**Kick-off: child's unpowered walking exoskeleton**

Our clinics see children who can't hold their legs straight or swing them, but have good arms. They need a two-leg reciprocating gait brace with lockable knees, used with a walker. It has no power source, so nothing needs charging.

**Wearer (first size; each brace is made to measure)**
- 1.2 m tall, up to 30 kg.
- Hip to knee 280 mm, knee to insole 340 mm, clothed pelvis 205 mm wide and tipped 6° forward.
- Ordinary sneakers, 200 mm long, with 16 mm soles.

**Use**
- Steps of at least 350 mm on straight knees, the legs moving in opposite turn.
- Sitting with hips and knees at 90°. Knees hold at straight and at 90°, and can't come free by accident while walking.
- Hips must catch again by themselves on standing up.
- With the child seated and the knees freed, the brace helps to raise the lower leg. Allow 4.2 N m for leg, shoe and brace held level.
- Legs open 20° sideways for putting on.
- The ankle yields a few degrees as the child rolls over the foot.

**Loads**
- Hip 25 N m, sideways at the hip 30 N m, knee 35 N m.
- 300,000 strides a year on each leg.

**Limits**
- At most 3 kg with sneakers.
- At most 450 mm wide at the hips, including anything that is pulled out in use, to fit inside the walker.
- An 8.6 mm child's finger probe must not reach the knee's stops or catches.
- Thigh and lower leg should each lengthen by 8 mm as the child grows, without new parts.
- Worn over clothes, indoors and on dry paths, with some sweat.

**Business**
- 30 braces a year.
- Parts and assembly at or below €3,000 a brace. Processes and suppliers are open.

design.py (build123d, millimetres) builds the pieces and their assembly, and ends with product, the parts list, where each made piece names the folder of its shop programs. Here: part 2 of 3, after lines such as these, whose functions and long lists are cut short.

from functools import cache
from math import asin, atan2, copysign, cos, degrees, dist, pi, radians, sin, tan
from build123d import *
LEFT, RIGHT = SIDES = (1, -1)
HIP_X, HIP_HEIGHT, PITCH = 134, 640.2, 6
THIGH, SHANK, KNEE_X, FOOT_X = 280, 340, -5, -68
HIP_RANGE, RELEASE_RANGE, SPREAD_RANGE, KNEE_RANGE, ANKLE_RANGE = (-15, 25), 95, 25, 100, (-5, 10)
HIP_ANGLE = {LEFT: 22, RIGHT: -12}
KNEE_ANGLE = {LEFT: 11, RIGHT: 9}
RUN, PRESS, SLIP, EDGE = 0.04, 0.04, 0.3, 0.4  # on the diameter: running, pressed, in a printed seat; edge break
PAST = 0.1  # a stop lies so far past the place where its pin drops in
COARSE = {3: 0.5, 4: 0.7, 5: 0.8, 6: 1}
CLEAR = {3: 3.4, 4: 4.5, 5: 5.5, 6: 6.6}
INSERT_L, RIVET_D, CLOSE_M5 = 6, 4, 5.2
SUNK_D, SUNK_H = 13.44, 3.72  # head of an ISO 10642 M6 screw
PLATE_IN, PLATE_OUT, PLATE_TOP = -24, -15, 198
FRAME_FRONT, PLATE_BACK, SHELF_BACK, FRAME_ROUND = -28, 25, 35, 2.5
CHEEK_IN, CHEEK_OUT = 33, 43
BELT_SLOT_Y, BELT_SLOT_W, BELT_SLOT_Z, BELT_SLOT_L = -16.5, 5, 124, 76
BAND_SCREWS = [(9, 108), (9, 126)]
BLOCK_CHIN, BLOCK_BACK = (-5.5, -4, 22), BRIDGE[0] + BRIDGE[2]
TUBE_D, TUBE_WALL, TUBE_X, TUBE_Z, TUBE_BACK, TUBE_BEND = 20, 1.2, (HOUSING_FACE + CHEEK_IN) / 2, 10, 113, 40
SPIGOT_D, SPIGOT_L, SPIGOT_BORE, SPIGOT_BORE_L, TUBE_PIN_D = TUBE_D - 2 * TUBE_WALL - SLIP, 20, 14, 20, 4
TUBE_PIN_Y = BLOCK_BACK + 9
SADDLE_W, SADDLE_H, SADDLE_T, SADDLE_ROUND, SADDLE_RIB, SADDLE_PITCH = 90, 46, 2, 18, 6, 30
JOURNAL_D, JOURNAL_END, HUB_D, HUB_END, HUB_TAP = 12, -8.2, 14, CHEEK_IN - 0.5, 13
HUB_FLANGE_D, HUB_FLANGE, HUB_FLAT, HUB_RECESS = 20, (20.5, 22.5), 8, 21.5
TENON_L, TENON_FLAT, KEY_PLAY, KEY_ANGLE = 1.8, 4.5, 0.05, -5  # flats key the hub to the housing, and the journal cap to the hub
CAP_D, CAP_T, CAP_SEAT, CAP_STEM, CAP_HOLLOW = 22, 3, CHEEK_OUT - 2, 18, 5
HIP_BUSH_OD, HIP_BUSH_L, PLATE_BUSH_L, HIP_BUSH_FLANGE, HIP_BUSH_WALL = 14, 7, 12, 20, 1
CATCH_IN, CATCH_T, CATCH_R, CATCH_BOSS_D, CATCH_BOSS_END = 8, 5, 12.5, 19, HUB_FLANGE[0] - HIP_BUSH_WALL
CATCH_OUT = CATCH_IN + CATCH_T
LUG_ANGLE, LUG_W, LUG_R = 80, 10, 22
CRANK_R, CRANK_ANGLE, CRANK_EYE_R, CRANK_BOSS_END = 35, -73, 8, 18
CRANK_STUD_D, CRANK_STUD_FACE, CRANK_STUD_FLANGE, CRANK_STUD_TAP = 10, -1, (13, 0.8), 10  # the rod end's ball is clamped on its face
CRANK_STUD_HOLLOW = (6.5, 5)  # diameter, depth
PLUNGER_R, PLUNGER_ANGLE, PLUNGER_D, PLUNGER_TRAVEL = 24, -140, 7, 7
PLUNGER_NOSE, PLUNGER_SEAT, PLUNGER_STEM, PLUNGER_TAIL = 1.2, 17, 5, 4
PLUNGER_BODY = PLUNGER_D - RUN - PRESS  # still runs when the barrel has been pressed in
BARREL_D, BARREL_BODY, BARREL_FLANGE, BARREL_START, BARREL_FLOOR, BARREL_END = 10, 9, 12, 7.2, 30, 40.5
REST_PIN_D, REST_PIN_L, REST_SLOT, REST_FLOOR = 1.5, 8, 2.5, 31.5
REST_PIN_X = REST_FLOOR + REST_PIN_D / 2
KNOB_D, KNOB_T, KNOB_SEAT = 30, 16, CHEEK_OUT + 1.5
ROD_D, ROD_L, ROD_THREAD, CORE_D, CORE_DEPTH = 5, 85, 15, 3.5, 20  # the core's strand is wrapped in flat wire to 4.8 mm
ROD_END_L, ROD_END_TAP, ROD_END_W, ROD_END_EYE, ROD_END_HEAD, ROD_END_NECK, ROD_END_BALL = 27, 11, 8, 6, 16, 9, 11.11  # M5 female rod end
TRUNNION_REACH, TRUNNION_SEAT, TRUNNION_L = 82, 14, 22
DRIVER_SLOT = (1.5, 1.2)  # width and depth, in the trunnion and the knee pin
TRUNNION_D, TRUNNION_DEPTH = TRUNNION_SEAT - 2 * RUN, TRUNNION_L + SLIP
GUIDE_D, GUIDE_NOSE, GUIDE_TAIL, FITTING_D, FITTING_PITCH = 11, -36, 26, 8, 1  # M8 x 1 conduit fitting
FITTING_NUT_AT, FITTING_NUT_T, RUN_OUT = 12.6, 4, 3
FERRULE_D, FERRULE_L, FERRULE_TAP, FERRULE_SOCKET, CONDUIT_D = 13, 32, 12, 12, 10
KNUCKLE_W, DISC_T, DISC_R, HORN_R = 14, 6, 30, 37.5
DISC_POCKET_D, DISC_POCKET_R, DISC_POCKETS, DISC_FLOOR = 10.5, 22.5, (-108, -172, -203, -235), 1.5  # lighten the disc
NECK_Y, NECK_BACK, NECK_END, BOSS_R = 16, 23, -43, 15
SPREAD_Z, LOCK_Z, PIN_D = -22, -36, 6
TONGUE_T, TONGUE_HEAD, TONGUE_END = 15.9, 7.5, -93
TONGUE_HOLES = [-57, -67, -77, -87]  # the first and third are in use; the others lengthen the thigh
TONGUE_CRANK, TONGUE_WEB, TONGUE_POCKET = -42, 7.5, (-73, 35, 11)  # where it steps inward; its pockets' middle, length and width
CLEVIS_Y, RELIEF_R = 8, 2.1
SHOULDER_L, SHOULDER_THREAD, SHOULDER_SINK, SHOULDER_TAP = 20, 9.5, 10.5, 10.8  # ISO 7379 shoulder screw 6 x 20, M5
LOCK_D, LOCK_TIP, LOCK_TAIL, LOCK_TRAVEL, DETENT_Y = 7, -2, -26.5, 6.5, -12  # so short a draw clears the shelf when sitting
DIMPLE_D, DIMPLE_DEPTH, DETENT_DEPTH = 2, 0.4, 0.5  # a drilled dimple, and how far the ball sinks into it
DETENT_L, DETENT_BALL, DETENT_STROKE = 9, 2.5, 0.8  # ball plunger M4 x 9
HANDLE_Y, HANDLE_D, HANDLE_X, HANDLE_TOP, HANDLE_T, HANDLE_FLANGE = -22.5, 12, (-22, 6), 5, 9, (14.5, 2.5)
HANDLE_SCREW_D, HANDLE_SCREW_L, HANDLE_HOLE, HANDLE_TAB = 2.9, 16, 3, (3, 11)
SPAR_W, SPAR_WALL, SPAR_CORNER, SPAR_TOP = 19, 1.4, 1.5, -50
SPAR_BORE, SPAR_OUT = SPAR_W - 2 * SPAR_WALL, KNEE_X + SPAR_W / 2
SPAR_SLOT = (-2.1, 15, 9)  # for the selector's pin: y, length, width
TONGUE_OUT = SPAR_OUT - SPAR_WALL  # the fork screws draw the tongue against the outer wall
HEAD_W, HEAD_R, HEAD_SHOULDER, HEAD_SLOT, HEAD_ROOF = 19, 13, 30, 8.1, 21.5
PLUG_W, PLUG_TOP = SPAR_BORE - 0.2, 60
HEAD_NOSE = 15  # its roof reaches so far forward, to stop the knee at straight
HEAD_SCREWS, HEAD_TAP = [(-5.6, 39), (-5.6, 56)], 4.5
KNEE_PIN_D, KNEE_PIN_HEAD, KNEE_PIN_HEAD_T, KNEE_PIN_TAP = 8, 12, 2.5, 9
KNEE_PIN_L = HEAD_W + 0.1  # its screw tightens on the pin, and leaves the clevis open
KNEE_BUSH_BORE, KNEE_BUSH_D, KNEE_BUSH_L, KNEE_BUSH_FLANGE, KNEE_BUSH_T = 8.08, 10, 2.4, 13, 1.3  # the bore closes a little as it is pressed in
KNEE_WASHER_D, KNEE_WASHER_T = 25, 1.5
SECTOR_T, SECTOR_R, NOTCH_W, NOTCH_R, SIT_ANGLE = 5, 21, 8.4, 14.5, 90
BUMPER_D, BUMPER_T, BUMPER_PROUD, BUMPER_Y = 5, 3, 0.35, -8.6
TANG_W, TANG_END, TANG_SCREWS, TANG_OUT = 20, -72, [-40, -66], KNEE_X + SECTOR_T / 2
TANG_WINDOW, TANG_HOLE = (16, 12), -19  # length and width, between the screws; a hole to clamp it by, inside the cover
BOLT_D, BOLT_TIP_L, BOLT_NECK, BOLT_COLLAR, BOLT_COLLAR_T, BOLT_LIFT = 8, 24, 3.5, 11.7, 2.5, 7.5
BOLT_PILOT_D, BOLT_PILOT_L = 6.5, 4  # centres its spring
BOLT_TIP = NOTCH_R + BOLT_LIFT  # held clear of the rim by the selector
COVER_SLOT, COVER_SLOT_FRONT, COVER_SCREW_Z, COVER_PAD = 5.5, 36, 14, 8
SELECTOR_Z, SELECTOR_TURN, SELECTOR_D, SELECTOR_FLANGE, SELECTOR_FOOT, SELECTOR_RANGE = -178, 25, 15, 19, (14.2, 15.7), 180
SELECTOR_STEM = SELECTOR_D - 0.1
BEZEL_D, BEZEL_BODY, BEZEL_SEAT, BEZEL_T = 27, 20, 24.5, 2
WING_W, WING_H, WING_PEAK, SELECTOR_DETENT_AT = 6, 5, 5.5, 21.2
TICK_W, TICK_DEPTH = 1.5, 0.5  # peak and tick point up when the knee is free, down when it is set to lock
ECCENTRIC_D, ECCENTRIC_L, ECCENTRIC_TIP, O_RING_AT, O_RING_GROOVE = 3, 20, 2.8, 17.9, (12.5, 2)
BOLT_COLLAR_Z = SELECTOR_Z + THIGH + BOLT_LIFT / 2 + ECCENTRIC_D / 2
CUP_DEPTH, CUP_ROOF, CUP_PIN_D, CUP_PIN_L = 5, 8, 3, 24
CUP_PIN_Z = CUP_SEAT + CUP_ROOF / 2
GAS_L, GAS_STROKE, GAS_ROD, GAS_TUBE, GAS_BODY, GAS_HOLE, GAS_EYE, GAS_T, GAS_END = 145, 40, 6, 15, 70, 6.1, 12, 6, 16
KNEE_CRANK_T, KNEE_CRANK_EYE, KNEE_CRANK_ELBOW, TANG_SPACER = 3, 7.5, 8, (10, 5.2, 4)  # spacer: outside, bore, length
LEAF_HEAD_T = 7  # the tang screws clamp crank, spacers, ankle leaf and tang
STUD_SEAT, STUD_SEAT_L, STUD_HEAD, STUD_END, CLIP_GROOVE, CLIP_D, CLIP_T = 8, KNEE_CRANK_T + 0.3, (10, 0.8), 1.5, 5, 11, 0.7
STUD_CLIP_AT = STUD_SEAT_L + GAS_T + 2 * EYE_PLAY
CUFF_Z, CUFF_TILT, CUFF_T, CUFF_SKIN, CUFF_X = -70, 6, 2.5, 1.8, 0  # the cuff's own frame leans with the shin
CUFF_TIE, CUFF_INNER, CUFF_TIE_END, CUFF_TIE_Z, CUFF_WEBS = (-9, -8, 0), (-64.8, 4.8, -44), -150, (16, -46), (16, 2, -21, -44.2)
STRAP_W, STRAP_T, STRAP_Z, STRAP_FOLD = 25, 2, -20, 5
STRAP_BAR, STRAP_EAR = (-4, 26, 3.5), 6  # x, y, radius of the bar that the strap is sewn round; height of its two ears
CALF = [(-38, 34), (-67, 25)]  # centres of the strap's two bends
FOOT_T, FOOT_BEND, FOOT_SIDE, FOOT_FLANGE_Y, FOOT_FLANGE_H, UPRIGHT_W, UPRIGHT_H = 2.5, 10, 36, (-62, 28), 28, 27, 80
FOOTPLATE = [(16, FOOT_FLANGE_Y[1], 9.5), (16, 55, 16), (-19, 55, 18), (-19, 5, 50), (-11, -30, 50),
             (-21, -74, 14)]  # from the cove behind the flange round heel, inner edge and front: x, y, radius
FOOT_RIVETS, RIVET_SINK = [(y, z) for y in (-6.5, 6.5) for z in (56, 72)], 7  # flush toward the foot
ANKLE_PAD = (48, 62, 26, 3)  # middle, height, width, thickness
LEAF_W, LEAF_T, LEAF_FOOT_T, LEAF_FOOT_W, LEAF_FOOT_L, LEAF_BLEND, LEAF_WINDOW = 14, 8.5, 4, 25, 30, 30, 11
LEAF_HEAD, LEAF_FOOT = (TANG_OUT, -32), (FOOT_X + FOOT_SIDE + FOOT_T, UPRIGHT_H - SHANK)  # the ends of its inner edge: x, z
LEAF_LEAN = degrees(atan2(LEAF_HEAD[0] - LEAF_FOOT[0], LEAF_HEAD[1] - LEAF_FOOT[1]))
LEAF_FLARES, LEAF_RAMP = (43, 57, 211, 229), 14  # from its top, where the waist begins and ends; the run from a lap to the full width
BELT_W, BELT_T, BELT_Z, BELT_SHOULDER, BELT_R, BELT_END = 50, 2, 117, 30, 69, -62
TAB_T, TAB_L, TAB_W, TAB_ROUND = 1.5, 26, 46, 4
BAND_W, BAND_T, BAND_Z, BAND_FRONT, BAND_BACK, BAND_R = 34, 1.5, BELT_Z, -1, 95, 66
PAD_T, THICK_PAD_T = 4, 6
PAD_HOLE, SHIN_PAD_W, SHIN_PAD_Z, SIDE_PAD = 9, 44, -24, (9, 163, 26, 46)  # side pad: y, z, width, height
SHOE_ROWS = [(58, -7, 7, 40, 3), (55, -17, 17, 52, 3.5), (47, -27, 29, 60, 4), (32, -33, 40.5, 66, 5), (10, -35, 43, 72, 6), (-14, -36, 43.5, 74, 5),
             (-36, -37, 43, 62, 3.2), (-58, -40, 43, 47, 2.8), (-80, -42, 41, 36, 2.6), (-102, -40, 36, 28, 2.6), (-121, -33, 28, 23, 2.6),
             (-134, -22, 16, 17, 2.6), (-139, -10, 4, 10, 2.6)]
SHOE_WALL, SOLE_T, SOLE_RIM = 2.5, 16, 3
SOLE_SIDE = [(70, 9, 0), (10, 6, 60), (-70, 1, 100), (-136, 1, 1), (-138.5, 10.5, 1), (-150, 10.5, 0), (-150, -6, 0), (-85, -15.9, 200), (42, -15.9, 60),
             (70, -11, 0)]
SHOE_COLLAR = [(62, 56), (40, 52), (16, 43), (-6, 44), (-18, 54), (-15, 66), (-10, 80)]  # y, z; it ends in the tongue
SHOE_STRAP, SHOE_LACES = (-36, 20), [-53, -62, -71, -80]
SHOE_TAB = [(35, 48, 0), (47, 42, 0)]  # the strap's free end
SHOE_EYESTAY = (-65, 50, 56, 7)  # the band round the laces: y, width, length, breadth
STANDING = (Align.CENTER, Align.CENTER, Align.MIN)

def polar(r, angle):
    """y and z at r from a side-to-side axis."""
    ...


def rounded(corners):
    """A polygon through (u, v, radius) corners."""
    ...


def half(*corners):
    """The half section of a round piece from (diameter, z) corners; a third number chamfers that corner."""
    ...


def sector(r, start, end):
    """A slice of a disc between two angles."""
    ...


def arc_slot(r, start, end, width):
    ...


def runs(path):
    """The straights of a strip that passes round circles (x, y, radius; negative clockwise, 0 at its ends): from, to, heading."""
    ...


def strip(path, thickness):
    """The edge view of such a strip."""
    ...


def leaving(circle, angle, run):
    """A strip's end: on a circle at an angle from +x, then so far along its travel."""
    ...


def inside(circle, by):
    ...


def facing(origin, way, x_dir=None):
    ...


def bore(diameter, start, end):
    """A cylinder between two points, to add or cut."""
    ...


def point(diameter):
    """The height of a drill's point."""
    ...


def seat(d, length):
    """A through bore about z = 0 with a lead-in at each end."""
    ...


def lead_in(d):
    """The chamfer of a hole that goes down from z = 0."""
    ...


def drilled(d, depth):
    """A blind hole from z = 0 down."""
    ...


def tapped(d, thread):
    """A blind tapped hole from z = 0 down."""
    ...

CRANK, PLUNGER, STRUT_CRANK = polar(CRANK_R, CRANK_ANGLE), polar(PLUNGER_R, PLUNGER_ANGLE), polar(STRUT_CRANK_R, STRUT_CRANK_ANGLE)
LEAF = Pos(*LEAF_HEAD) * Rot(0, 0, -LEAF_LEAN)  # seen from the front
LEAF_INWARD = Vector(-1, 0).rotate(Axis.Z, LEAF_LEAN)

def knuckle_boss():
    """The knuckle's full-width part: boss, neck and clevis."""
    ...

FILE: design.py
def knuckle_outline():
    """Boss and disc together: the plunger rides on the disc, and the crank's stud runs between its two horns."""
    end = CRANK_ANGLE - RELEASE_RANGE
    with BuildSketch() as disc:
        add(rounded([(-NECK_Y, -10, 0), (NECK_Y, -10, 0), (NECK_BACK, SPREAD_Z - 1, 0), (*polar(HORN_R + 1.5, CRANK_ANGLE + 18), 3),
                     (*polar(HORN_R, CRANK_ANGLE), 0), (*polar(DISC_R + 2, CRANK_ANGLE - 30), 0), (*polar(DISC_R + 2, CRANK_ANGLE - 50), 0),
                     (*polar(DISC_R + 2, end + 30), 0), (*polar(HORN_R, end), 0), (*polar(HORN_R + 0.5, end - 22), 3),
                     (*polar(DISC_R + 1, end - 44), 20), (*polar(DISC_R + 4, end - 76), 9), (-NECK_Y, 0, 8)]))
        add(arc_slot(CRANK_R, CRANK_ANGLE + degrees(PAST / CRANK_R), end, CRANK_STUD_D), mode=Mode.SUBTRACT)
        add(knuckle_boss())
        for angle in (CRANK_ANGLE + 6, end - 6):
            fillet(disc.vertices().sort_by_distance((*polar(HORN_R, angle), 0))[0], 1)
        fillet(disc.vertices().sort_by_distance((NECK_BACK, SPREAD_Z - 1, 0))[0], 2.5)
    return disc.sketch


@cache
def make_knuckle(side):
    if side == RIGHT:
        return mirror(make_knuckle(LEFT), Plane.XY)
    shoulder_seat = CLEVIS_Y - SHOULDER_L
    with BuildPart() as knuckle:
        extrude(knuckle_boss(), KNUCKLE_W / 2, both=True)
        extrude(Plane.XY.offset(KNUCKLE_W / 2 - DISC_T) * knuckle_outline(), DISC_T, dir=(0, 0, 1))
        add(seat(HIP_BUSH_OD, KNUCKLE_W), mode=Mode.SUBTRACT)
        with Locations((*PLUNGER, (KNUCKLE_W - DISC_T) / 2)):
            add(seat(PLUNGER_D, DISC_T), mode=Mode.SUBTRACT)
        for at in [polar(DISC_POCKET_R, angle) for angle in DISC_POCKETS]:
            add(bore(DISC_POCKET_D, (*at, KNUCKLE_W / 2 - DISC_T), (*at, KNUCKLE_W / 2 - DISC_FLOOR)), mode=Mode.SUBTRACT)
        add([bore(SHOULDER_SINK, (-NECK_Y, SPREAD_Z, 0), (shoulder_seat, SPREAD_Z, 0)), bore(PIN_D, (-NECK_Y, SPREAD_Z, 0), (0, SPREAD_Z, 0)),
             bore(LOCK_D, (-NECK_Y, LOCK_Z, 0), (NECK_BACK, LOCK_Z, 0)), bore(4, (DETENT_Y, LOCK_Z, 0), (DETENT_Y, LOCK_Z, -KNUCKLE_W))],
            mode=Mode.SUBTRACT)
        with Locations(facing((CLEVIS_Y, SPREAD_Z, 0), (-1, 0, 0))):
            add(tapped(5, SHOULDER_TAP), mode=Mode.SUBTRACT)
    return knuckle.part


def tongue_outline():
    """x outward, y up. The head's flat meets the clevis when the leg hangs straight, its slope at full spread; the plug lies in the spar."""
    w, top, inner = KNUCKLE_W / 2, SPREAD_Z + TONGUE_HEAD, TONGUE_OUT - TONGUE_T
    ridge = TONGUE_HEAD * tan(radians(SPREAD_RANGE / 2))
    return rounded([(inner, TONGUE_END, 2), (TONGUE_OUT, TONGUE_END, 2), (TONGUE_OUT, SPAR_TOP + 2, 3.5), (w, TONGUE_CRANK - 1, 3),
                    (w, top - (w - ridge) * tan(radians(SPREAD_RANGE)), 0.5), (ridge, top, TONGUE_HEAD), (-w, top, 0.5),
                    (-w, TONGUE_CRANK, 3.5), (inner, SPAR_TOP + 2, 3)])


def tongue_pocket():
    z, length, width = TONGUE_POCKET
    with BuildSketch() as pocket:
        with Locations((TONGUE_OUT - TONGUE_T / 2, z)):
            RectangleRounded(width, length, 3.5)
    return pocket.sketch


def make_tongue():
    with BuildPart() as tongue:
        extrude(tongue_outline(), TONGUE_T / 2, both=True)
        for way in (1, -1):
            extrude(Plane.XY.offset(way * TONGUE_WEB / 2) * tongue_pocket(), TONGUE_T, dir=(0, 0, way), mode=Mode.SUBTRACT)
        for z, d in ((SPREAD_Z, PIN_D), (LOCK_Z, LOCK_D)):
            with Locations((0, z)):
                add(seat(d + 0.03, TONGUE_T), mode=Mode.SUBTRACT)
        for z in TONGUE_HOLES:
            add(bore(5, (-SPAR_W, z, 0), (SPAR_W, z, 0)), mode=Mode.SUBTRACT)  # M5
    return tongue.part


@cache
def make_thigh_spar(side):
    """About its own axis, z up from the hip."""
    if side == RIGHT:
        return mirror(make_thigh_spar(LEFT), Plane.YZ)
    with BuildPart() as spar:
        with BuildSketch(Plane.XY.offset(SPAR_TOP)):
            RectangleRounded(SPAR_W, SPAR_W, SPAR_CORNER)
            Rectangle(SPAR_BORE, SPAR_BORE, mode=Mode.SUBTRACT)
        extrude(amount=HEAD_SHOULDER - THIGH - SPAR_TOP)
        extrude(spar_slot(), SPAR_W, dir=(1, 0, 0), mode=Mode.SUBTRACT)
        add([bore(d, (0, y, z), (SPAR_W, y, z)) for y, z, d in spar_holes()], mode=Mode.SUBTRACT)
        add(bore(CUP_PIN_D, (-SPAR_W, 0, CUP_PIN_Z), (SPAR_W, 0, CUP_PIN_Z)), mode=Mode.SUBTRACT)
    return spar.part


def spar_slot():
    y, length, width = SPAR_SLOT
    with BuildSketch(Plane.YZ) as slot:
        with Locations((y, SELECTOR_Z)):
            SlotOverall(length, width, rotation=90)
    return slot.sketch


def spar_holes():
    """In the outer wall, for the screws of tongue and knee head: y, z, diameter."""
    return [(0, z, CLOSE_M5) for z in TONGUE_HOLES[::2]] + [(y, z - THIGH, CLEAR[3]) for y, z in HEAD_SCREWS]


def knee_head_outline():
    chin, w = (-HEAD_NOSE, HEAD_ROOF - 3), PLUG_W / 2
    with BuildSketch() as outline:
        Circle(HEAD_R)
        add(rounded([(*runs([(*chin, 0), (0, 0, HEAD_R)])[0][1], 0), (HEAD_R, 0, 0), (HEAD_R, HEAD_SHOULDER - 4, 1),
                     (w, HEAD_SHOULDER - 2.8, 3.2), (w, PLUG_TOP, 1.5), (-w, PLUG_TOP, 1.5), (-w, HEAD_SHOULDER - 2.8, 3.2),
                     (-HEAD_NOSE, HEAD_SHOULDER - 4, 2), (*chin, 10)]))
    return outline.sketch


def make_knee_head():
    """Tapped on both sides, so that one piece serves either leg."""
    with BuildPart() as head:
        extrude(knee_head_outline(), HEAD_W / 2, both=True)
        with Locations(*[(0, HEAD_SHOULDER, way * (PLUG_W + HEAD_W) / 2) for way in (1, -1)]):
            Box(4 * HEAD_R, PLUG_TOP, HEAD_W, align=(Align.CENTER, Align.MIN, Align.CENTER), mode=Mode.SUBTRACT)
        with Locations((0, HEAD_ROOF)):
            Box(4 * HEAD_R, PLUG_TOP, HEAD_SLOT, align=(Align.CENTER, Align.MAX, Align.CENTER), mode=Mode.SUBTRACT)
        add(seat(KNEE_PIN_D + 0.02, HEAD_W), mode=Mode.SUBTRACT)
        with Locations(*[facing((*at, way * PLUG_W / 2), (0, 0, way)) for at in HEAD_SCREWS for way in (1, -1)]):
            add(tapped(3, HEAD_TAP), mode=Mode.SUBTRACT)
        with Locations((0, COVER_SCREW_Z)):
            Hole(3 / 2)  # M3
        add(bore(BOLT_D, (0, HEAD_ROOF, 0), (0, PLUG_TOP, 0)), mode=Mode.SUBTRACT)
        with Locations(facing((0, PLUG_TOP, 0), (0, 1, 0))):
            add(lead_in(BOLT_D), mode=Mode.SUBTRACT)
        with Locations(facing((BUMPER_Y, HEAD_ROOF, 0), (0, -1, 0))):
            add(drilled(BUMPER_D + 0.1, BUMPER_T - BUMPER_PROUD), mode=Mode.SUBTRACT)
    return head.part


def link_shape(a, ra, b, rb):
    """Two circles and their common tangents."""
    (p, q, _), (r, s, _) = runs([(*a, ra), (*b, rb), (*a, ra)])
    with BuildSketch() as shape:
        Polygon(p, q, r, s, align=None)
        for at, radius in ((a, ra), (b, rb)):
            with Locations(at):
                Circle(radius)
    return shape.sketch


def catch_outline():
    with BuildSketch() as outline:
        add(link_shape((0, 0), CATCH_R, CRANK, CRANK_EYE_R))
        add(link_shape((0, 0), CATCH_R, PLUNGER, BARREL_D / 2 + 4))
        fillet(outline.vertices().sort_by_distance((*polar(CATCH_R, (CRANK_ANGLE + PLUNGER_ANGLE) / 2), 0))[0], 6)
        with Locations(polar(LUG_R / 2, LUG_ANGLE)):
            RectangleRounded(LUG_W, LUG_R, RELIEF_R, rotation=-LUG_ANGLE)
        fillet(outline.vertices().sort_by_distance((*polar(CATCH_R, LUG_ANGLE), 0))[:2], RELIEF_R)
    return outline.sketch


@cache
def make_catch_plate(side):
    """Its bosses give the bush and the crank's stud the length to bear the cable's pull, which acts beside the plate."""
    if side == RIGHT:
        return mirror(make_catch_plate(LEFT), Plane.XY)
    with BuildPart() as plate:
        extrude(Plane.XY.offset(CATCH_IN) * catch_outline(), CATCH_T, dir=(0, 0, 1))
        add([bore(CATCH_BOSS_D, (0, 0, CATCH_OUT), (0, 0, CATCH_BOSS_END)), bore(2 * CRANK_EYE_R, (*CRANK, CATCH_OUT), (*CRANK, CRANK_BOSS_END))])
        for at, d, end in (((0, 0), HIP_BUSH_OD, CATCH_BOSS_END), (PLUNGER, BARREL_D, CATCH_OUT), (CRANK, CRANK_STUD_D, CRANK_BOSS_END)):
            with Locations((*at, (CATCH_IN + end) / 2)):
                add(seat(d, end - CATCH_IN), mode=Mode.SUBTRACT)
    return plate.part


def bent_roof(y):
    """Where a point of the knee head's roof lies on the sector at full bend."""
    return tuple(Vector(y, HEAD_ROOF).rotate(Axis.Z, -KNEE_RANGE))[:2]


def sector_outline():
    """The rim behind, the tang, and two shoulders that meet the knee head's roof: in front at straight, behind at full bend."""
    with BuildSketch() as outline:
        add(sector(SECTOR_R, -180, KNEE_RANGE - 180))
        add(rounded([(1, 0, 0), (1, HEAD_ROOF, 0), (-HEAD_NOSE, HEAD_ROOF, 1), (-HEAD_R, -2, 30), (-TANG_W / 2, -18, 20),
                     (-TANG_W / 2, TANG_END, 9.5), (TANG_W / 2, TANG_END, 9.5), (TANG_W / 2, -19, 5), (*bent_roof(HEAD_R + 1), 1), (*bent_roof(-1), 0)]))
    return outline.sketch


def notch(angle, stock=0.0):
    """The bolt's notch for one angle of the knee."""
    w, floor = NOTCH_W / 2 - stock, NOTCH_R + stock
    return Rot(0, 0, -angle) * rounded([(-w, floor, 1.6), (w, floor, 1.6), (w, SECTOR_R + 5, 0), (-w, SECTOR_R + 5, 0)])


def tang_window():
    with BuildSketch() as window:
        with Locations((0, sum(TANG_SCREWS) / 2)):
            SlotOverall(*TANG_WINDOW, rotation=90)
    return window.sketch


def make_knee_sector():
    with BuildPart() as plate:
        extrude(sector_outline(), SECTOR_T / 2, both=True)
        for cut in (notch(0), notch(SIT_ANGLE), tang_window()):
            extrude(cut, SECTOR_T, both=True, mode=Mode.SUBTRACT)
        add(seat(KNEE_BUSH_D, SECTOR_T), mode=Mode.SUBTRACT)
        with Locations(*[(0, z) for z in TANG_SCREWS]):
            Hole(5 / 2)  # M5
        with Locations((0, TANG_HOLE)):
            Hole(CLEAR[5] / 2)
    return plate.part


def on_leaf(x, z):
    """A place seen from the front, in the ankle leaf's own frame: x across it from its inner edge, y up along it from its top."""
    return tuple((LEAF.inverse() * Pos(x, z)).position)[:2]


def leaf_outline():
    """Seen from the front: the head laps the tang, and the foot laps the footplate's upright on the side away from the ankle."""
    (x0, top), (x1, lap), slope, wide = LEAF_HEAD, LEAF_FOOT, tan(radians(LEAF_LEAN)), LEAF_W / cos(radians(LEAF_LEAN))
    ramp, end = TANG_END - 3 - LEAF_RAMP, lap - LEAF_FOOT_L
    corners = [(x0, top, 1), (x0, TANG_END - 3, 8), (x0 - slope * (top - ramp), ramp, 8), (x1, lap, 0), (x1, end, 0),
               (x1 + LEAF_FOOT_T, end, 2), (x1 + LEAF_FOOT_T, lap - 1, 8), (x1 + wide + slope * LEAF_RAMP, lap + LEAF_RAMP, 8),
               (x0 + LEAF_HEAD_T, top - (wide - LEAF_HEAD_T) / slope, 0), (x0 + LEAF_HEAD_T, top, 1)]
    return rounded([(*on_leaf(x, z), r) for x, z, r in corners])


def leaf_edge():
    """Seen from the side: head, waist and foot."""
    end = on_leaf(LEAF_FOOT[0], LEAF_FOOT[1] - LEAF_FOOT_L)[1] - 1
    flares = zip(LEAF_FLARES, (TANG_W, LEAF_T, LEAF_T, LEAF_FOOT_W), (8, LEAF_BLEND, LEAF_BLEND, 8))
    edge = [(2, TANG_W / 2, 0), *[(-at, wide / 2, r) for at, wide, r in flares], (end, LEAF_FOOT_W / 2, 0)]
    return Plane.YZ * rounded(edge + [(y, -z, r) for y, z, r in edge[::-1]])


def leaf_holes():
    """Square to the laps, from their outer faces: x, y, z, diameter."""
    head = [(z, CLOSE_M5) for z in TANG_SCREWS] + [(sum(TANG_SCREWS) / 2, LEAF_WINDOW)]
    return ([(*on_leaf(TANG_OUT + LEAF_HEAD_T, z), 0, d) for z, d in head]
            + [(*on_leaf(LEAF_FOOT[0] + LEAF_FOOT_T, z - SHANK), y, RIVET_D + 0.1) for y, z in FOOT_RIVETS])


def make_ankle_leaf():
    with BuildPart() as leaf:
        extrude(leaf_outline(), LEAF_FOOT_W, both=True)
        extrude(leaf_edge(), 2 * LEAF_W, both=True, mode=Mode.INTERSECT)
        for *at, d in leaf_holes():
            add(bore(d, at, Vector(*at) + LEAF_INWARD * LEAF_W), mode=Mode.SUBTRACT)
    return leaf.part


def knee_crank_outline():
    upper, lower = [(0, z) for z in TANG_SCREWS]
    with BuildSketch() as outline:
        add(link_shape(upper, KNEE_CRANK_ELBOW, STRUT_CRANK, KNEE_CRANK_EYE))
        add(link_shape(upper, KNEE_CRANK_ELBOW, lower, TANG_SPACER[0] / 2 + 0.5))
        fillet(outline.vertices().sort_by_distance((KNEE_CRANK_ELBOW, upper[1] - 3, 0))[0], 12)
    return outline.sketch


def make_knee_crank():
    """Carries the gas spring's foot behind the knee, outside the knee head."""
    with BuildPart() as crank:
        extrude(knee_crank_outline(), KNEE_CRANK_T / 2, both=True)
        with Locations(*[(0, z) for z in TANG_SCREWS]):
            Hole(CLOSE_M5 / 2)
        with Locations(facing((*STRUT_CRANK, -KNEE_CRANK_T / 2), (0, 0, -1))):
            CounterSinkHole(STUD_SEAT / 2, STUD_SEAT / 2 + EDGE, counter_sink_angle=90)
    return crank.part


def foot_angle():
    """The footplate's bent section, drawn out along the foot."""
    bend = (FOOT_SIDE - FOOT_BEND, FOOT_T + FOOT_BEND, FOOT_BEND + FOOT_T / 2)
    with BuildPart() as angle:
        extrude(Plane.XZ * strip([(-FOOT_SIDE, bend[1] - bend[2], 0), bend, (bend[0] + bend[2], UPRIGHT_H, 0)], FOOT_T), 100, both=True)
    return angle.part

def foot_corners():
    """The footplate's sole (x, y, radius) and its flange with the upright (y, z, radius), each from one end of the bend to the other."""
    (front, back), edge, root, w = FOOT_FLANGE_Y, FOOT_SIDE - FOOT_BEND, FOOT_T + FOOT_BEND, UPRIGHT_W / 2
    return ([(edge, back, 0), *FOOTPLATE, (edge, front, 0)],
            [(front, root, 0), (front, root + 5, 5), (-w - 2, FOOT_FLANGE_H, 14), (-w, UPRIGHT_H, 5), (w, UPRIGHT_H, 5), (w + 2, FOOT_FLANGE_H, 20),
             (back, root + 5, 5), (back, root, 0)])


@cache
def make_footplate(side):
    """It lies under the sneaker's own insole."""
    if side == RIGHT:
        return mirror(make_footplate(LEFT), Plane.YZ)
    sole, flange = foot_corners()
    with BuildPart() as plate:
        extrude(rounded(sole), FOOT_T, dir=(0, 0, 1))
        extrude(Plane.YZ.offset(FOOT_SIDE - FOOT_BEND) * rounded([(FOOT_FLANGE_Y[0], 0, 0), *flange[1:-1], (FOOT_FLANGE_Y[1], 0, 0)]),
                FOOT_BEND + FOOT_T, dir=(1, 0, 0))
        add(foot_angle(), mode=Mode.INTERSECT)
        with Locations(*[facing((FOOT_SIDE, y, z), (-1, 0, 0)) for y, z in FOOT_RIVETS]):
            CounterSinkHole(RIVET_D / 2 + 0.05, RIVET_SINK / 2, FOOT_T, counter_sink_angle=90)
    return plate.part


def make_bumper():
    with BuildPart() as bumper:
        Cylinder(BUMPER_D / 2, BUMPER_T, align=STANDING)
    return bumper.part


# Strips of sheet, webbing and foam, seen from above
def band_path(by=0.0, front=BAND_FRONT):
    """The back band's middle line, or one so far inside it."""
    x = HIP_X + PLATE_IN - BAND_T / 2
    bends = [inside((way * (x - BAND_R), BAND_BACK - BAND_R, BAND_R), by) for way in (1, -1)]
    return [(x - by, front, 0), *bends, (by - x, front, 0)]


def belt_path():
    """Sewn round the left plate's bar, across the belly, round the right bar and back onto itself (hook and loop)."""
    layer, bar = BELT_T + 0.04, ((PLATE_OUT - PLATE_IN) / 2 - FRAME_ROUND) * 2 ** 0.5 + FRAME_ROUND + BELT_T / 2
    bar_x, bar_y = HIP_X + (PLATE_IN + PLATE_OUT) / 2, (FRAME_FRONT + BELT_SLOT_Y - BELT_SLOT_W / 2) / 2
    last = (BELT_SHOULDER, 0, BELT_R + layer)
    return [(-10, layer - BELT_R, 0), (BELT_SHOULDER, 0, BELT_R - layer), (bar_x, bar_y, -bar), (BELT_SHOULDER, 0, -BELT_R),
            (-BELT_SHOULDER, 0, -BELT_R), (-bar_x, bar_y, bar), (-BELT_SHOULDER, 0, BELT_R + layer), last, leaving(last, BELT_END, 3)]


def tab_path():
    circle = inside(belt_path()[-2], -(BELT_T + TAB_T) / 2)
    start = BELT_END - degrees((TAB_L - 10) / circle[2])
    return [leaving((*circle[:2], -circle[2]), start, 5), circle, leaving(circle, BELT_END, 5)]


def calf_strap_path():
    """Sewn round the bar."""
    layer, bar = STRAP_T + 0.04, inside(STRAP_BAR, -STRAP_T / 2)
    first = (*CALF[0], bar[0] - CALF[0][0] - layer)
    second = (*CALF[1], CALF[0][1] + first[2] - CALF[1][1])
    fold = (second[0] - second[2] - STRAP_FOLD, second[1] - 8, -STRAP_FOLD)
    seam, back = (*CALF[0], layer - first[2]), [(cx, cy, -r - layer) for cx, cy, r in (second, first)]
    return [leaving(seam, 70, -0.01), seam, bar, first, second, fold, *back, leaving(back[1], 80, 2)]


def shin_pad_path():
    front = inside(CUFF_INNER, (CUFF_T + PAD_T) / 2)
    return [leaving(front, -56, -0.01), front, leaving(front, -122, 0.01)]


def make_back_band():
    with BuildPart() as band:
        extrude(strip(band_path(), BAND_T), BAND_W / 2, both=True)
        for y, z in BAND_SCREWS:
            add(bore(CLEAR[4], (-HIP_X, y, z - BAND_Z), (HIP_X, y, z - BAND_Z)), mode=Mode.SUBTRACT)
    return band.part


def make_back_pad():
    with BuildPart() as pad:
        extrude(strip(band_path((BAND_T + PAD_T) / 2), PAD_T), BAND_W / 2, both=True)
        for y, z in BAND_SCREWS:
            add(bore(PAD_HOLE, (-HIP_X, y, z - BAND_Z), (HIP_X, y, z - BAND_Z)), mode=Mode.SUBTRACT)
    return pad.part


def make_side_pad():
    with BuildPart() as pad:
        with BuildSketch():
            RectangleRounded(*SIDE_PAD[2:], 9)
        extrude(amount=THICK_PAD_T)
    return pad.part


def make_saddle_pad():
    with BuildPart() as pad:
        with BuildSketch():
            RectangleRounded(SADDLE_W, SADDLE_H, SADDLE_ROUND)
        extrude(amount=THICK_PAD_T)
    return pad.part


def make_ankle_pad():
    _, high, wide, thick = ANKLE_PAD
    with BuildPart() as pad:
        with BuildSketch():
            RectangleRounded(wide, high, 6)
        extrude(amount=thick)
    return pad.part


def make_shin_pad():
    with BuildPart() as pad:
        extrude(strip(shin_pad_path(), PAD_T), SHIN_PAD_W / 2, both=True)
    return pad.part


def make_belt():
    with BuildPart() as belt:
        extrude(strip(belt_path(), BELT_T), BELT_W / 2, both=True)
    return belt.part


def make_belt_tab():
    with BuildPart() as tab:
        extrude(strip(tab_path(), TAB_T), TAB_W / 2, both=True)
        fillet(tab.edges().filter_by(lambda e: abs(e.length - TAB_T) < 0.01), TAB_ROUND)
    return tab.part


def make_calf_strap():
    with BuildPart() as strap:
        extrude(strip(calf_strap_path(), STRAP_T), STRAP_W / 2, both=True)
    return strap.part


# Bent tube
def make_pelvic_tube():
    """The closed section that keeps the two hips in line."""
    x = HIP_X + TUBE_X
    with BuildPart() as tube:
        with BuildLine():
            FilletPolyline((x, BLOCK_BACK), (x, TUBE_BACK), (-x, TUBE_BACK), (-x, BLOCK_BACK), radius=TUBE_BEND)
        with BuildSketch(Plane((x, BLOCK_BACK, 0), z_dir=(0, 1, 0))):
            Circle(TUBE_D / 2)
            Circle(TUBE_D / 2 - TUBE_WALL, mode=Mode.SUBTRACT)
        sweep()
        add(bore(TUBE_PIN_D, (x + TUBE_D, TUBE_PIN_Y, 0), (-x - TUBE_D, TUBE_PIN_Y, 0)), mode=Mode.SUBTRACT)
    return tube.part


# Turned pieces
def make_hip_hub():
    """Its two flats face x."""
    journal, seat, core, start = JOURNAL_D - RUN, HUB_D + PRESS, 6 - COARSE[6], JOURNAL_END - TENON_L
    with BuildPart() as hub:
        revolve(half((core, start), (journal, start, EDGE), (journal, HUB_FLANGE[0]), (HUB_FLANGE_D, HUB_FLANGE[0], EDGE),
                     (HUB_FLANGE_D, HUB_FLANGE[1], EDGE), (seat, HUB_FLANGE[1]), (seat, HUB_END, EDGE), (core, HUB_END)), Axis.Z)
        add([bore(6, (0, 0, start), (0, 0, start + HUB_TAP)), bore(6, (0, 0, HUB_END), (0, 0, HUB_END - HUB_TAP))], mode=Mode.SUBTRACT)
        for flat, low, high in ((TENON_FLAT, start, JOURNAL_END), (HUB_FLAT, *HUB_FLANGE)):
            with Locations((flat, 0, low)):
                Box(HUB_D, HUB_D, high - low, align=(Align.MIN, Align.CENTER, Align.MIN), mode=Mode.SUBTRACT)
    return hub.part


def make_hip_cap():
    """Its stem bears on the housing, so that the hub's screw clamps only metal; its rim keeps the cheek on."""
    top = CAP_SEAT + CAP_T
    with BuildPart() as cap:
        revolve(half((0, CHEEK_IN), (CAP_STEM, CHEEK_IN, EDGE), (CAP_STEM, CAP_SEAT), (CAP_D, CAP_SEAT), (CAP_D, top, 0.8), (0, top)), Axis.Z)
        with Locations((0, 0, top)):
            CounterSinkHole(CLEAR[6] / 2, SUNK_D / 2, counter_sink_angle=90)
        add(bore(HUB_D, (0, 0, CHEEK_IN), (0, 0, CHEEK_IN + CAP_HOLLOW)), mode=Mode.SUBTRACT)
    return cap.part


def make_knee_bush():
    seat = KNEE_BUSH_D + PRESS
    with BuildPart() as bush:
        revolve(half((KNEE_BUSH_BORE, -KNEE_BUSH_L), (seat, -KNEE_BUSH_L, 0.3), (seat, 0), (KNEE_BUSH_FLANGE, 0), (KNEE_BUSH_FLANGE, KNEE_BUSH_T),
                     (KNEE_BUSH_BORE, KNEE_BUSH_T)), Axis.Z)
    return bush.part


def make_knee_washer():
    """Pressed on a bush's flange; the pair takes the knee's sideways moment."""
    hole = KNEE_BUSH_FLANGE - 2 * PRESS
    with BuildPart() as washer:
        revolve(half((hole, 0), (KNEE_WASHER_D, 0), (KNEE_WASHER_D, KNEE_WASHER_T, 0.5), (hole, KNEE_WASHER_T)), Axis.Z)
    return washer.part


def make_strut_stud():
    (head, high), seat, d, groove = STUD_HEAD, STUD_SEAT + PRESS, PIN_D - RUN, STUD_CLIP_AT + CLIP_T + 0.05
    with BuildPart() as stud:
        revolve(half((0, -high), (head, -high), (head, 0), (seat, 0), (seat, STUD_SEAT_L, 0.3), (d, STUD_SEAT_L), (d, STUD_CLIP_AT),
                     (CLIP_GROOVE, STUD_CLIP_AT), (CLIP_GROOVE, groove), (d, groove), (d, groove + STUD_END, EDGE), (0, groove + STUD_END)), Axis.Z)
    return stud.part


def make_crank_stud():
    """Pressed into the catch plate's boss up to its flange, it bears the cable's bending; its screw, of class 12.9, only clamps the ball."""
    d, seat, core, (flange, thick) = CRANK_STUD_D, CRANK_STUD_D + PRESS, 5 - COARSE[5], CRANK_STUD_FLANGE
    with BuildPart() as stud:
        revolve(half((core, CRANK_STUD_FACE), (d, CRANK_STUD_FACE, 0.8), (d, CATCH_IN - thick), (flange, CATCH_IN - thick), (flange, CATCH_IN),
                     (seat, CATCH_IN), (seat, CRANK_BOSS_END, EDGE), (core, CRANK_BOSS_END)), Axis.Z)
        add(bore(5, (0, 0, CRANK_STUD_FACE), (0, 0, CRANK_STUD_FACE + CRANK_STUD_TAP)), mode=Mode.SUBTRACT)  # M5
        with Locations((0, 0, CRANK_BOSS_END)):
            add(drilled(*CRANK_STUD_HOLLOW), mode=Mode.SUBTRACT)
    return stud.part


def make_plunger_barrel():
    with BuildPart() as barrel:
        revolve(half((PLUNGER_D, BARREL_START, 0.3), (BARREL_FLANGE, BARREL_START), (BARREL_FLANGE, CATCH_IN), (BARREL_D + PRESS, CATCH_IN),
                     (BARREL_D + PRESS, CATCH_OUT), (BARREL_BODY, CATCH_OUT + 1), (BARREL_BODY, BARREL_END, EDGE),
                     (PLUNGER_TAIL + 0.2, BARREL_END), (PLUNGER_TAIL + 0.2, BARREL_FLOOR), (PLUNGER_D, BARREL_FLOOR)), Axis.Z)
        with Locations((0, 0, REST_FLOOR)):
            Box(BARREL_D, REST_SLOT, BARREL_END - REST_FLOOR, align=STANDING, mode=Mode.SUBTRACT)
    return barrel.part


def make_release_plunger():
    stop, end = BARREL_FLOOR - PLUNGER_TRAVEL - SLIP, KNOB_SEAT + INSERT_L
    with BuildPart() as plunger:
        revolve(half((0, PLUNGER_NOSE), (PLUNGER_BODY, PLUNGER_NOSE, 0.6), (PLUNGER_BODY, PLUNGER_SEAT), (PLUNGER_STEM, PLUNGER_SEAT),
                     (PLUNGER_STEM, stop), (PLUNGER_TAIL, stop), (PLUNGER_TAIL, end, 0.5), (0, end)), Axis.Z)
        add(bore(REST_PIN_D, (-PLUNGER_D, 0, REST_PIN_X), (PLUNGER_D, 0, REST_PIN_X)), mode=Mode.SUBTRACT)
    return plunger.part


def make_cable_rod():
    with BuildPart() as rod:
        # The cable's maker swages the core into this socket; drawn before swaging
        revolve(half((0, 0), (ROD_D, 0, 0.6), (ROD_D, ROD_L, EDGE), (CORE_D, ROD_L), (CORE_D, ROD_L - CORE_DEPTH),
                     (0, ROD_L - CORE_DEPTH - point(CORE_D))), Axis.Z)
    return rod.part


def make_cable_guide():
    shoulder = -TRUNNION_D / 2
    with BuildPart() as guide:
        revolve(half((ROD_D + 0.1, GUIDE_NOSE), (GUIDE_D, GUIDE_NOSE, 1.5), (GUIDE_D, shoulder), (FITTING_D, shoulder), (FITTING_D, GUIDE_TAIL, 0.7),
                     (ROD_D + SLIP, GUIDE_TAIL), (ROD_D + SLIP, shoulder), (ROD_D + 0.1, shoulder)), Axis.Z)
    return guide.part


def make_trunnion():
    with BuildPart() as trunnion:
        revolve(half((0, -TRUNNION_L / 2), (TRUNNION_D, -TRUNNION_L / 2, 0.6), (TRUNNION_D, TRUNNION_L / 2, 0.6), (0, TRUNNION_L / 2)), Axis.Z)
        add(bore(FITTING_D, (-TRUNNION_D, 0, 0), (TRUNNION_D, 0, 0)), mode=Mode.SUBTRACT)
        add(bore(FITTING_D + 0.2, (-TRUNNION_D, 0, 0), (RUN_OUT - TRUNNION_D / 2, 0, 0)), mode=Mode.SUBTRACT)  # takes the guide's thread run-out
        with Locations((0, 0, TRUNNION_L / 2 - DRIVER_SLOT[1])):  # in line with the thread, to clock it
            Box(TRUNNION_SEAT, *DRIVER_SLOT, align=STANDING, mode=Mode.SUBTRACT)
    return trunnion.part


def make_ferrule():
    core, floor, way, tap_end = FITTING_D - FITTING_PITCH, FERRULE_L - FERRULE_SOCKET, ROD_D + SLIP, FERRULE_TAP + 2 * FITTING_PITCH
    with BuildPart() as ferrule:
        # The cable's maker crimps it on the conduit; drawn before crimping
        revolve(half((FITTING_D, 0), (FERRULE_D, 0, EDGE), (FERRULE_D, FERRULE_L, 1), (CONDUIT_D, FERRULE_L), (CONDUIT_D, floor), (way, floor),
                     (way, tap_end + point(core - way)), (core, tap_end), (core, FERRULE_TAP), (FITTING_D, FERRULE_TAP)), Axis.Z)
    return ferrule.part


def make_lock_pin():
    """z backward, x toward the ball plunger; one dimple holds it in, the other drawn."""
    d = LOCK_D - RUN
    with BuildPart() as pin:
        revolve(half((0, LOCK_TAIL), (d, LOCK_TAIL, EDGE), (d, LOCK_TIP, 0.5), (0, LOCK_TIP)), Axis.Z)
        add(bore(HANDLE_HOLE, (-d, 0, HANDLE_Y), (d, 0, HANDLE_Y)), mode=Mode.SUBTRACT)
        with Locations(*[facing((d / 2, 0, y), (1, 0, 0)) for y in (DETENT_Y, DETENT_Y + LOCK_TRAVEL)]):
            add(drilled(DIMPLE_D, DIMPLE_DEPTH), mode=Mode.SUBTRACT)
    return pin.part


def make_knee_pin():
    d, end = KNEE_PIN_D, KNEE_PIN_L
    with BuildPart() as pin:
        revolve(half((0, -KNEE_PIN_HEAD_T), (KNEE_PIN_HEAD, -KNEE_PIN_HEAD_T, 0.8), (KNEE_PIN_HEAD, 0), (d, 0), (d, end, EDGE), (0, end)), Axis.Z)
        with Locations((0, 0, end)):
            add(tapped(4, KNEE_PIN_TAP), mode=Mode.SUBTRACT)
        with Locations((0, 0, -KNEE_PIN_HEAD_T)):  # a driver holds it here while its screw is turned
            Box(KNEE_PIN_HEAD, *DRIVER_SLOT, align=STANDING, mode=Mode.SUBTRACT)
    return pin.part


def make_knee_bolt():
    neck, top = BOLT_TIP + BOLT_TIP_L, BOLT_COLLAR_Z + BOLT_COLLAR_T
    with BuildPart() as bolt:
        revolve(half((0, BOLT_TIP), (BOLT_D - RUN, BOLT_TIP, 1.2), (BOLT_D - RUN, neck), (BOLT_NECK, neck + (BOLT_D - BOLT_NECK) / 2),
                     (BOLT_NECK, BOLT_COLLAR_Z), (BOLT_COLLAR, BOLT_COLLAR_Z), (BOLT_COLLAR, top, EDGE), (BOLT_PILOT_D, top),
                     (BOLT_PILOT_D, top + BOLT_PILOT_L, 0.6), (0, top + BOLT_PILOT_L)), Axis.Z)
    return bolt.part


def wing_corners():
    """The selector's wing, drawn on past its stem."""
    reach = SELECTOR_D / 2 + 1
    return [(-WING_W / 2, -reach), (WING_W / 2, -reach), (WING_PEAK, 0), (WING_W / 2, reach), (-WING_W / 2, reach)]


def make_selector():
    """x toward the eccentric pin. Its anodised stem turns in the bezel, greased with the O-ring."""
    d, face, (groove, width) = SELECTOR_STEM, BEZEL_SEAT + BEZEL_T, O_RING_GROOVE
    with BuildPart() as selector:
        revolve(half((0, SELECTOR_FOOT[0]), (SELECTOR_FLANGE, SELECTOR_FOOT[0]), (SELECTOR_FLANGE, SELECTOR_FOOT[1]), (d, SELECTOR_FOOT[1]),
                     (d, O_RING_AT - width / 2), (groove, O_RING_AT - width / 2), (groove, O_RING_AT + width / 2), (d, O_RING_AT + width / 2),
                     (d, face + WING_H, 1), (0, face + WING_H)), Axis.Z)
        with BuildSketch(Plane.XY.offset(face)):
            Circle(d)
            Polygon(*wing_corners(), align=None, mode=Mode.SUBTRACT)
        extrude(amount=WING_H, mode=Mode.SUBTRACT)
        with Locations(*[facing((way * d / 2, 0, SELECTOR_DETENT_AT), (way, 0, 0)) for way in (1, -1)]):
            add(drilled(DIMPLE_D, DIMPLE_DEPTH), mode=Mode.SUBTRACT)
        with BuildSketch(Plane.XY.offset(face + WING_H)):
            SlotCenterPoint((WING_PEAK, 0), (0, 0), TICK_W)
        extrude(amount=-TICK_DEPTH, mode=Mode.SUBTRACT)
        with Locations(facing((BOLT_LIFT / 2, 0, SELECTOR_FOOT[0]), (0, 0, -1))):
            add(drilled(ECCENTRIC_D, ECCENTRIC_TIP + ECCENTRIC_L - SELECTOR_FOOT[0]), mode=Mode.SUBTRACT)
    return selector.part


def make_bezel():
    start = SELECTOR_FOOT[1] + 0.1
    with BuildPart() as bezel:
        revolve(half((SELECTOR_D, start, 0.6), (BEZEL_BODY, start, EDGE), (BEZEL_BODY, BEZEL_SEAT), (BEZEL_D, BEZEL_SEAT),
                     (BEZEL_D, BEZEL_SEAT + BEZEL_T, 1), (SELECTOR_D, BEZEL_SEAT + BEZEL_T)), Axis.Z)
        # M4 for the ball plunger, whose body also pins the bezel into the thigh link
        add(bore(4, (0, 0, SELECTOR_DETENT_AT), (-BEZEL_BODY, 0, SELECTOR_DETENT_AT)), mode=Mode.SUBTRACT)
    return bezel.part


def make_tube(outer, inner, length):
    with BuildPart() as tube:
        revolve(half((inner, 0), (outer, 0), (outer, length), (inner, length)), Axis.Z)
    return tube.part


def make_tang_spacer():
    return make_tube(*TANG_SPACER)


def make_spring(wire, outer, fitted_length, **_):
    return make_tube(outer, outer - 2 * wire, fitted_length)


# Bought pieces
def hex_socket(across, top, depth):
    return Solid.extrude(Face(Wire.make_polygon([(across / 3 ** 0.5 * cos(k * pi / 3), across / 3 ** 0.5 * sin(k * pi / 3), top) for k in range(6)])),
                         (0, 0, -depth))


def make_button_screw(d, length):
    head, high, key = {3: (5.7, 1.65, 2), 4: (7.6, 2.2, 2.5), 5: (9.5, 2.75, 3)}[d]
    with BuildPart() as screw:
        with BuildSketch(Plane.XZ):
            with BuildLine():
                Polyline((0.7 * key, high), (0, high), (0, -length), (d / 2 - 0.5, -length), (d / 2, 0.5 - length), (d / 2, 0), (head / 2, 0),
                         (head / 2, 0.15 * high))
                RadiusArc((head / 2, 0.15 * high), (0.7 * key, high), -0.55 * head)
            make_face()
        revolve(axis=Axis.Z)
        add(hex_socket(key, high, 0.6 * high), mode=Mode.SUBTRACT)
    return screw.part


def make_hip_screw(length):
    with BuildPart() as screw:
        revolve(half((0, 0), (SUNK_D, 0), (6, -SUNK_H), (6, -length, 0.6), (0, -length)), Axis.Z)
        add(hex_socket(4, 0, 2.6), mode=Mode.SUBTRACT)
    return screw.part


def make_crank_screw(length=16):
    with BuildPart() as screw:
        revolve(half((0, 5), (8.5, 5, 0.45), (8.5, 0), (5, 0), (5, -length, 0.6), (0, -length)), Axis.Z)
        add(hex_socket(4, 5, 2.7), mode=Mode.SUBTRACT)
    return screw.part


def make_shoulder_screw(length):
    with BuildPart() as screw:
        revolve(half((0, length + 4.5), (10, length + 4.5, EDGE), (10, length), (PIN_D - 0.02, length), (PIN_D - 0.02, 0, 0.15),
                     (3.86, 0), (3.86, -2.4), (5, -2.4), (5, -SHOULDER_THREAD, 0.5), (0, -SHOULDER_THREAD)), Axis.Z)
        add(hex_socket(3, length + 4.5, 2.4), mode=Mode.SUBTRACT)
    return screw.part


def make_handle_screw():
    """A pan-head tapping screw with a cross recess."""
    d, length, high = HANDLE_SCREW_D, HANDLE_SCREW_L, 2.4
    with BuildPart() as screw:
        revolve(half((0, high), (5.5, high, 1), (5.5, 0), (d, 0), (d, 2.3 - length), (0.6, -length), (0, -length)), Axis.Z)
        with BuildSketch(Plane.XY.offset(high)):
            Rectangle(3, 0.6)
            Rectangle(0.6, 3)
        extrude(amount=-1.3, mode=Mode.SUBTRACT)
    return screw.part


def make_clip():
    """DIN 6799, open toward x."""
    with BuildPart() as clip:
        with BuildSketch():
            Circle(CLIP_D / 2)
            Circle(CLIP_GROOVE / 2, mode=Mode.SUBTRACT)
            Rectangle(CLIP_D, 0.82 * CLIP_GROOVE, align=(Align.MIN, Align.CENTER), mode=Mode.SUBTRACT)
        extrude(amount=CLIP_T)
    return clip.part


def gas_eye():
    """An end of the gas spring: its pin along x, its neck up z."""
    with BuildPart() as eye:
        Cylinder(GAS_EYE / 2, GAS_T, rotation=(0, 90, 0))
        Box(GAS_T, 0.8 * GAS_EYE, GAS_END - 3, align=STANDING)
        add(bore(0.9 * GAS_EYE, (0, 0, GAS_END - 3), (0, 0, GAS_END)))
        Cylinder(GAS_HOLE / 2, GAS_T, rotation=(0, 90, 0), mode=Mode.SUBTRACT)
    return eye.part


def make_gas_tube():
    end, way = GAS_END + GAS_BODY, GAS_ROD + 0.2
    with BuildPart() as tube:
        add(bore(GAS_TUBE, (0, 0, GAS_END), (0, 0, end)))
        fillet(tube.edges().sort_by(Axis.Z)[0], 2)
        fillet(tube.edges().sort_by(Axis.Z)[-1], 1.5)
        with Locations((0, 0, end - 9)):
            Torus(GAS_TUBE / 2 + 0.6, 1.2, mode=Mode.SUBTRACT)
        add(bore(way, (0, 0, GAS_END + 6), (0, 0, end)), mode=Mode.SUBTRACT)
        add(gas_eye())
    return tube.part


def make_gas_rod():
    with BuildPart() as rod:
        add(gas_eye())
        add(bore(GAS_ROD, (0, 0, GAS_END), (0, 0, GAS_L - GAS_END - GAS_STROKE - 8)))
    return rod.part


def make_nut(d, across, high):
    with BuildPart() as nut:
        with BuildSketch():
            RegularPolygon(across / 2, 6, major_radius=False)
        extrude(amount=high)
        revolve(half((0, 0), (across, 0), (1.2 * across, 0.08 * across), (1.2 * across, high - 0.08 * across), (across, high), (0, high)), Axis.Z,
                mode=Mode.INTERSECT)
        Hole(d / 2)
    return nut.part


def make_spring_pin(d, length):
    """ISO 8752 heavy, as it sits in its hole: down from z = 0, with its slot toward -y."""
    wall, slot = 0.2 * d, 0.12 * d
    with BuildPart() as pin:
        with Locations((0, 0, -length / 2)):
            Cylinder(d / 2, length)
            chamfer(pin.edges().filter_by(GeomType.CIRCLE), wall, 0.5 * wall)
            Cylinder(d / 2 - wall, length, mode=Mode.SUBTRACT)
        with Locations((0, -d / 2, -length / 2)):
            Box(slot, d, length, mode=Mode.SUBTRACT)
    return pin.part


def make_insert(d):
    with BuildPart() as insert:
        revolve(half((d, 0), (d + 1, 0), (d + 1, -INSERT_L), (d, -INSERT_L)), Axis.Z)
    return insert.part


def make_rivet(grip):
    with BuildPart() as rivet:
        with BuildSketch(Plane.XZ):
            with BuildLine():
                Polyline((3.5, 0), (RIVET_D / 2, 0), (RIVET_D / 2, -grip), (3.5, -grip))
                RadiusArc((3.5, -grip), (0, -grip - 2.4), 3.76)
                Line((0, -grip - 2.4), (0, 2.4))
                RadiusArc((0, 2.4), (3.5, 0), 3.76)
            make_face()
        revolve(axis=Axis.Z)
    return rivet.part


def make_foot_rivet():
    """As set: the shop head stands on z = 0, and the countersunk head lies flush below."""
    grip = FOOT_T + LEAF_FOOT_T
    with BuildPart() as rivet:
        revolve(half((0, 2), (1.5 * RIVET_D, 2, 0.6), (1.5 * RIVET_D, 0), (RIVET_D, 0), (RIVET_D, (RIVET_SINK - RIVET_D) / 2 - grip),
                     (RIVET_SINK, -grip), (0, -grip)), Axis.Z)
    return rivet.part


def make_o_ring():
    with BuildPart() as ring:
        Torus(6.75, 0.75)
    return ring.part


def make_hip_bush(length):
    with BuildPart() as bush:
        revolve(half((JOURNAL_D, HIP_BUSH_WALL - length), (HIP_BUSH_OD, HIP_BUSH_WALL - length, 0.3), (HIP_BUSH_OD, 0), (HIP_BUSH_FLANGE, 0),
                     (HIP_BUSH_FLANGE, HIP_BUSH_WALL), (JOURNAL_D, HIP_BUSH_WALL, 0.5)), Axis.Z)
    return bush.part


def make_rod_end():
    """The ball's bore runs along y, the shank down z."""
    with BuildPart() as body:
        Cylinder(ROD_END_HEAD / 2, ROD_END_EYE, rotation=(90, 0, 0))
        fillet(body.edges().filter_by(GeomType.CIRCLE), ROD_END_EYE * 0.15)
        with Locations((0, 0, -ROD_END_L)):
            Cylinder(ROD_END_NECK / 2, ROD_END_L - ROD_END_BALL / 4 - ROD_END_HEAD / 4, align=STANDING)
        with BuildSketch(Plane.XY.offset(-ROD_END_L)):
            RegularPolygon(ROD_END_NECK / 2, 6, major_radius=False)
        extrude(amount=4)
        with Locations((0, 0, -ROD_END_L)):
            Cylinder(ROD_D / 2, ROD_END_TAP, align=STANDING, mode=Mode.SUBTRACT)
        with Locations((0, ROD_END_EYE / 2, 0), (0, -ROD_END_EYE / 2, 0)):  # the race lies a little below the eye's faces
            Cylinder(ROD_END_BALL * 0.35 + ROD_END_HEAD * 0.15, ROD_END_EYE * 0.1, rotation=(90, 0, 0), mode=Mode.SUBTRACT)
        Sphere(ROD_END_BALL / 2 + 0.03, mode=Mode.SUBTRACT)
    return body.part


def make_rod_end_ball():
    with BuildPart() as ball:
        Sphere(ROD_END_BALL / 2)
        Box(ROD_END_BALL, ROD_END_W, ROD_END_BALL, mode=Mode.INTERSECT)
        Cylinder(ROD_D / 2, ROD_END_W, rotation=(90, 0, 0), mode=Mode.SUBTRACT)
    return ball.part


def make_detent_body():
    room = DETENT_BALL / 2 + 0.05
    with BuildPart() as body:
        revolve(half((0, -DETENT_L), (4, -DETENT_L, 0.3), (4, 0, 0.3), (2 * room, 0), (2 * room, -0.6 * DETENT_L), (0, -0.6 * DETENT_L)), Axis.Z)
        with Locations((0, 0, -DETENT_L)):
            Box(8, 0.6, 1.4, mode=Mode.SUBTRACT)
    return body.part


def make_detent_ball():
    with BuildPart() as ball:
        with Locations((0, 0, DETENT_STROKE - DETENT_BALL / 2)):
            Sphere(DETENT_BALL / 2)
    return ball.part


def shoe_sections(wall=0.0):
    """Arches over the insole, from heel to toe; with a wall, those of the room inside."""
    faces = []
    for k, (y, x0, x1, high, full) in enumerate(SHOE_ROWS):
        end = (k == 0) - (k == len(SHOE_ROWS) - 1)
        y, wide, high = y - wall * (end + (k == 1) * 0.7 - (k == len(SHOE_ROWS) - 2) * 0.6), (x1 - x0) / 2 - wall, high - wall
        turns = [pi * j / 16 for j in range(17)]
        arch = [Vector((x0 + x1) / 2 + wide * cos(t) / reach, y, high * sin(t) / reach - bool(wall > 0)) for t in turns
                for reach in [(abs(cos(t)) ** full + abs(sin(t)) ** full) ** (1 / full)]]
        faces.append(Face(Wire([Edge.make_spline(arch, parameters=list(range(17))), Edge.make_line(arch[-1], arch[0])])))
    return faces


@cache
def make_shoe_upper(side):
    if side == RIGHT:
        return mirror(make_shoe_upper(LEFT), Plane.YZ)
    with BuildPart() as fittings:  # instep strap and laces
        loft(shoe_sections(-2.5))
        with BuildSketch(Plane.XY.offset(14)):
            with Locations((0, SHOE_STRAP[0])):
                Rectangle(100, SHOE_STRAP[1])
            with Locations(*[(0, y) for y in SHOE_LACES]):
                SlotOverall(36, 5)
        extrude(amount=80, mode=Mode.INTERSECT)
        with BuildSketch(Plane.YZ):
            Polygon((0, 0), (0, 50), (-100, 12), (-100, 0), align=None)
        extrude(amount=60, both=True, mode=Mode.SUBTRACT)
        extrude(Plane.XZ.offset(-SHOE_STRAP[0]) * strip(SHOE_TAB, SHOE_WALL), SHOE_STRAP[1] / 2 - 2, both=True)
    with BuildPart() as eyestay:
        y, wide, long, band = SHOE_EYESTAY
        loft(shoe_sections(-1.2))
        with BuildSketch(Plane.XY.offset(14)):
            with Locations((0, y)):
                RectangleRounded(wide, long, 2 * band)
                RectangleRounded(wide - 2 * band - 4, long - 2 * band, band, mode=Mode.SUBTRACT)
        extrude(amount=80, mode=Mode.INTERSECT)
    with BuildPart() as upper:
        loft(shoe_sections())
        add(eyestay.part)
        add(fittings.part)
        loft(shoe_sections(SHOE_WALL), mode=Mode.SUBTRACT)
        with BuildSketch(Plane.YZ):
            with BuildLine():
                Spline(*SHOE_COLLAR)
                Polyline(SHOE_COLLAR[-1], (SHOE_COLLAR[0][0], SHOE_COLLAR[-1][1]), SHOE_COLLAR[0])
            make_face()
        extrude(amount=60, both=True, mode=Mode.SUBTRACT)
    return upper.part


@cache
def make_shoe_sole(side):
    if side == RIGHT:
        return mirror(make_shoe_sole(LEFT), Plane.YZ)
    rows = SHOE_ROWS[1:-1]
    heel, toe = SHOE_ROWS[0], SHOE_ROWS[-1]
    outline = [(0, heel[0] + SOLE_RIM), *[(x1 + SOLE_RIM, y) for y, _, x1, *_ in rows], ((toe[1] + toe[2]) / 2, toe[0] - SOLE_RIM),
               *[(x0 - SOLE_RIM, y) for y, x0, *_ in rows[::-1]]]
    with BuildPart() as sole:
        with BuildSketch(Plane.XY.offset(-SOLE_T)):
            with BuildLine():
                Spline(*outline, periodic=True)
            make_face()
        extrude(amount=2 * SOLE_T, dir=(0, 0, 1))
        extrude(Plane.YZ * rounded(SOLE_SIDE), 60, both=True, mode=Mode.INTERSECT)
        loft(shoe_sections(), mode=Mode.SUBTRACT)
    return sole.part


PELVIS = Pos(0, 0, HIP_HEIGHT) * Rot(PITCH, 0, 0)
HIP = {s: PELVIS * Pos(s * HIP_X, 0, 0) for s in SIDES}
SADDLE = PELVIS * facing((0, TUBE_BACK, TUBE_Z), (0, -1, 0), (1, 0, 0))
LEG = {s: HIP[s] * Rot(-HIP_ANGLE[s], 0, 0) for s in SIDES}
HEAD = {s: LEG[s] * Pos(0, 0, -THIGH) for s in SIDES}
KNEE = {s: HEAD[s] * Rot(KNEE_ANGLE[s], 0, 0) for s in SIDES}
SHIN = {s: KNEE[s] * Pos(0, 0, CUFF_Z) * Rot(0, s * CUFF_TILT, 0) for s in SIDES}
OUT, IN, UP, DOWN, BACK, FRONT = (1, 0, 0), (-1, 0, 0), (0, 0, 1), (0, 0, -1), (0, 1, 0), (0, -1, 0)
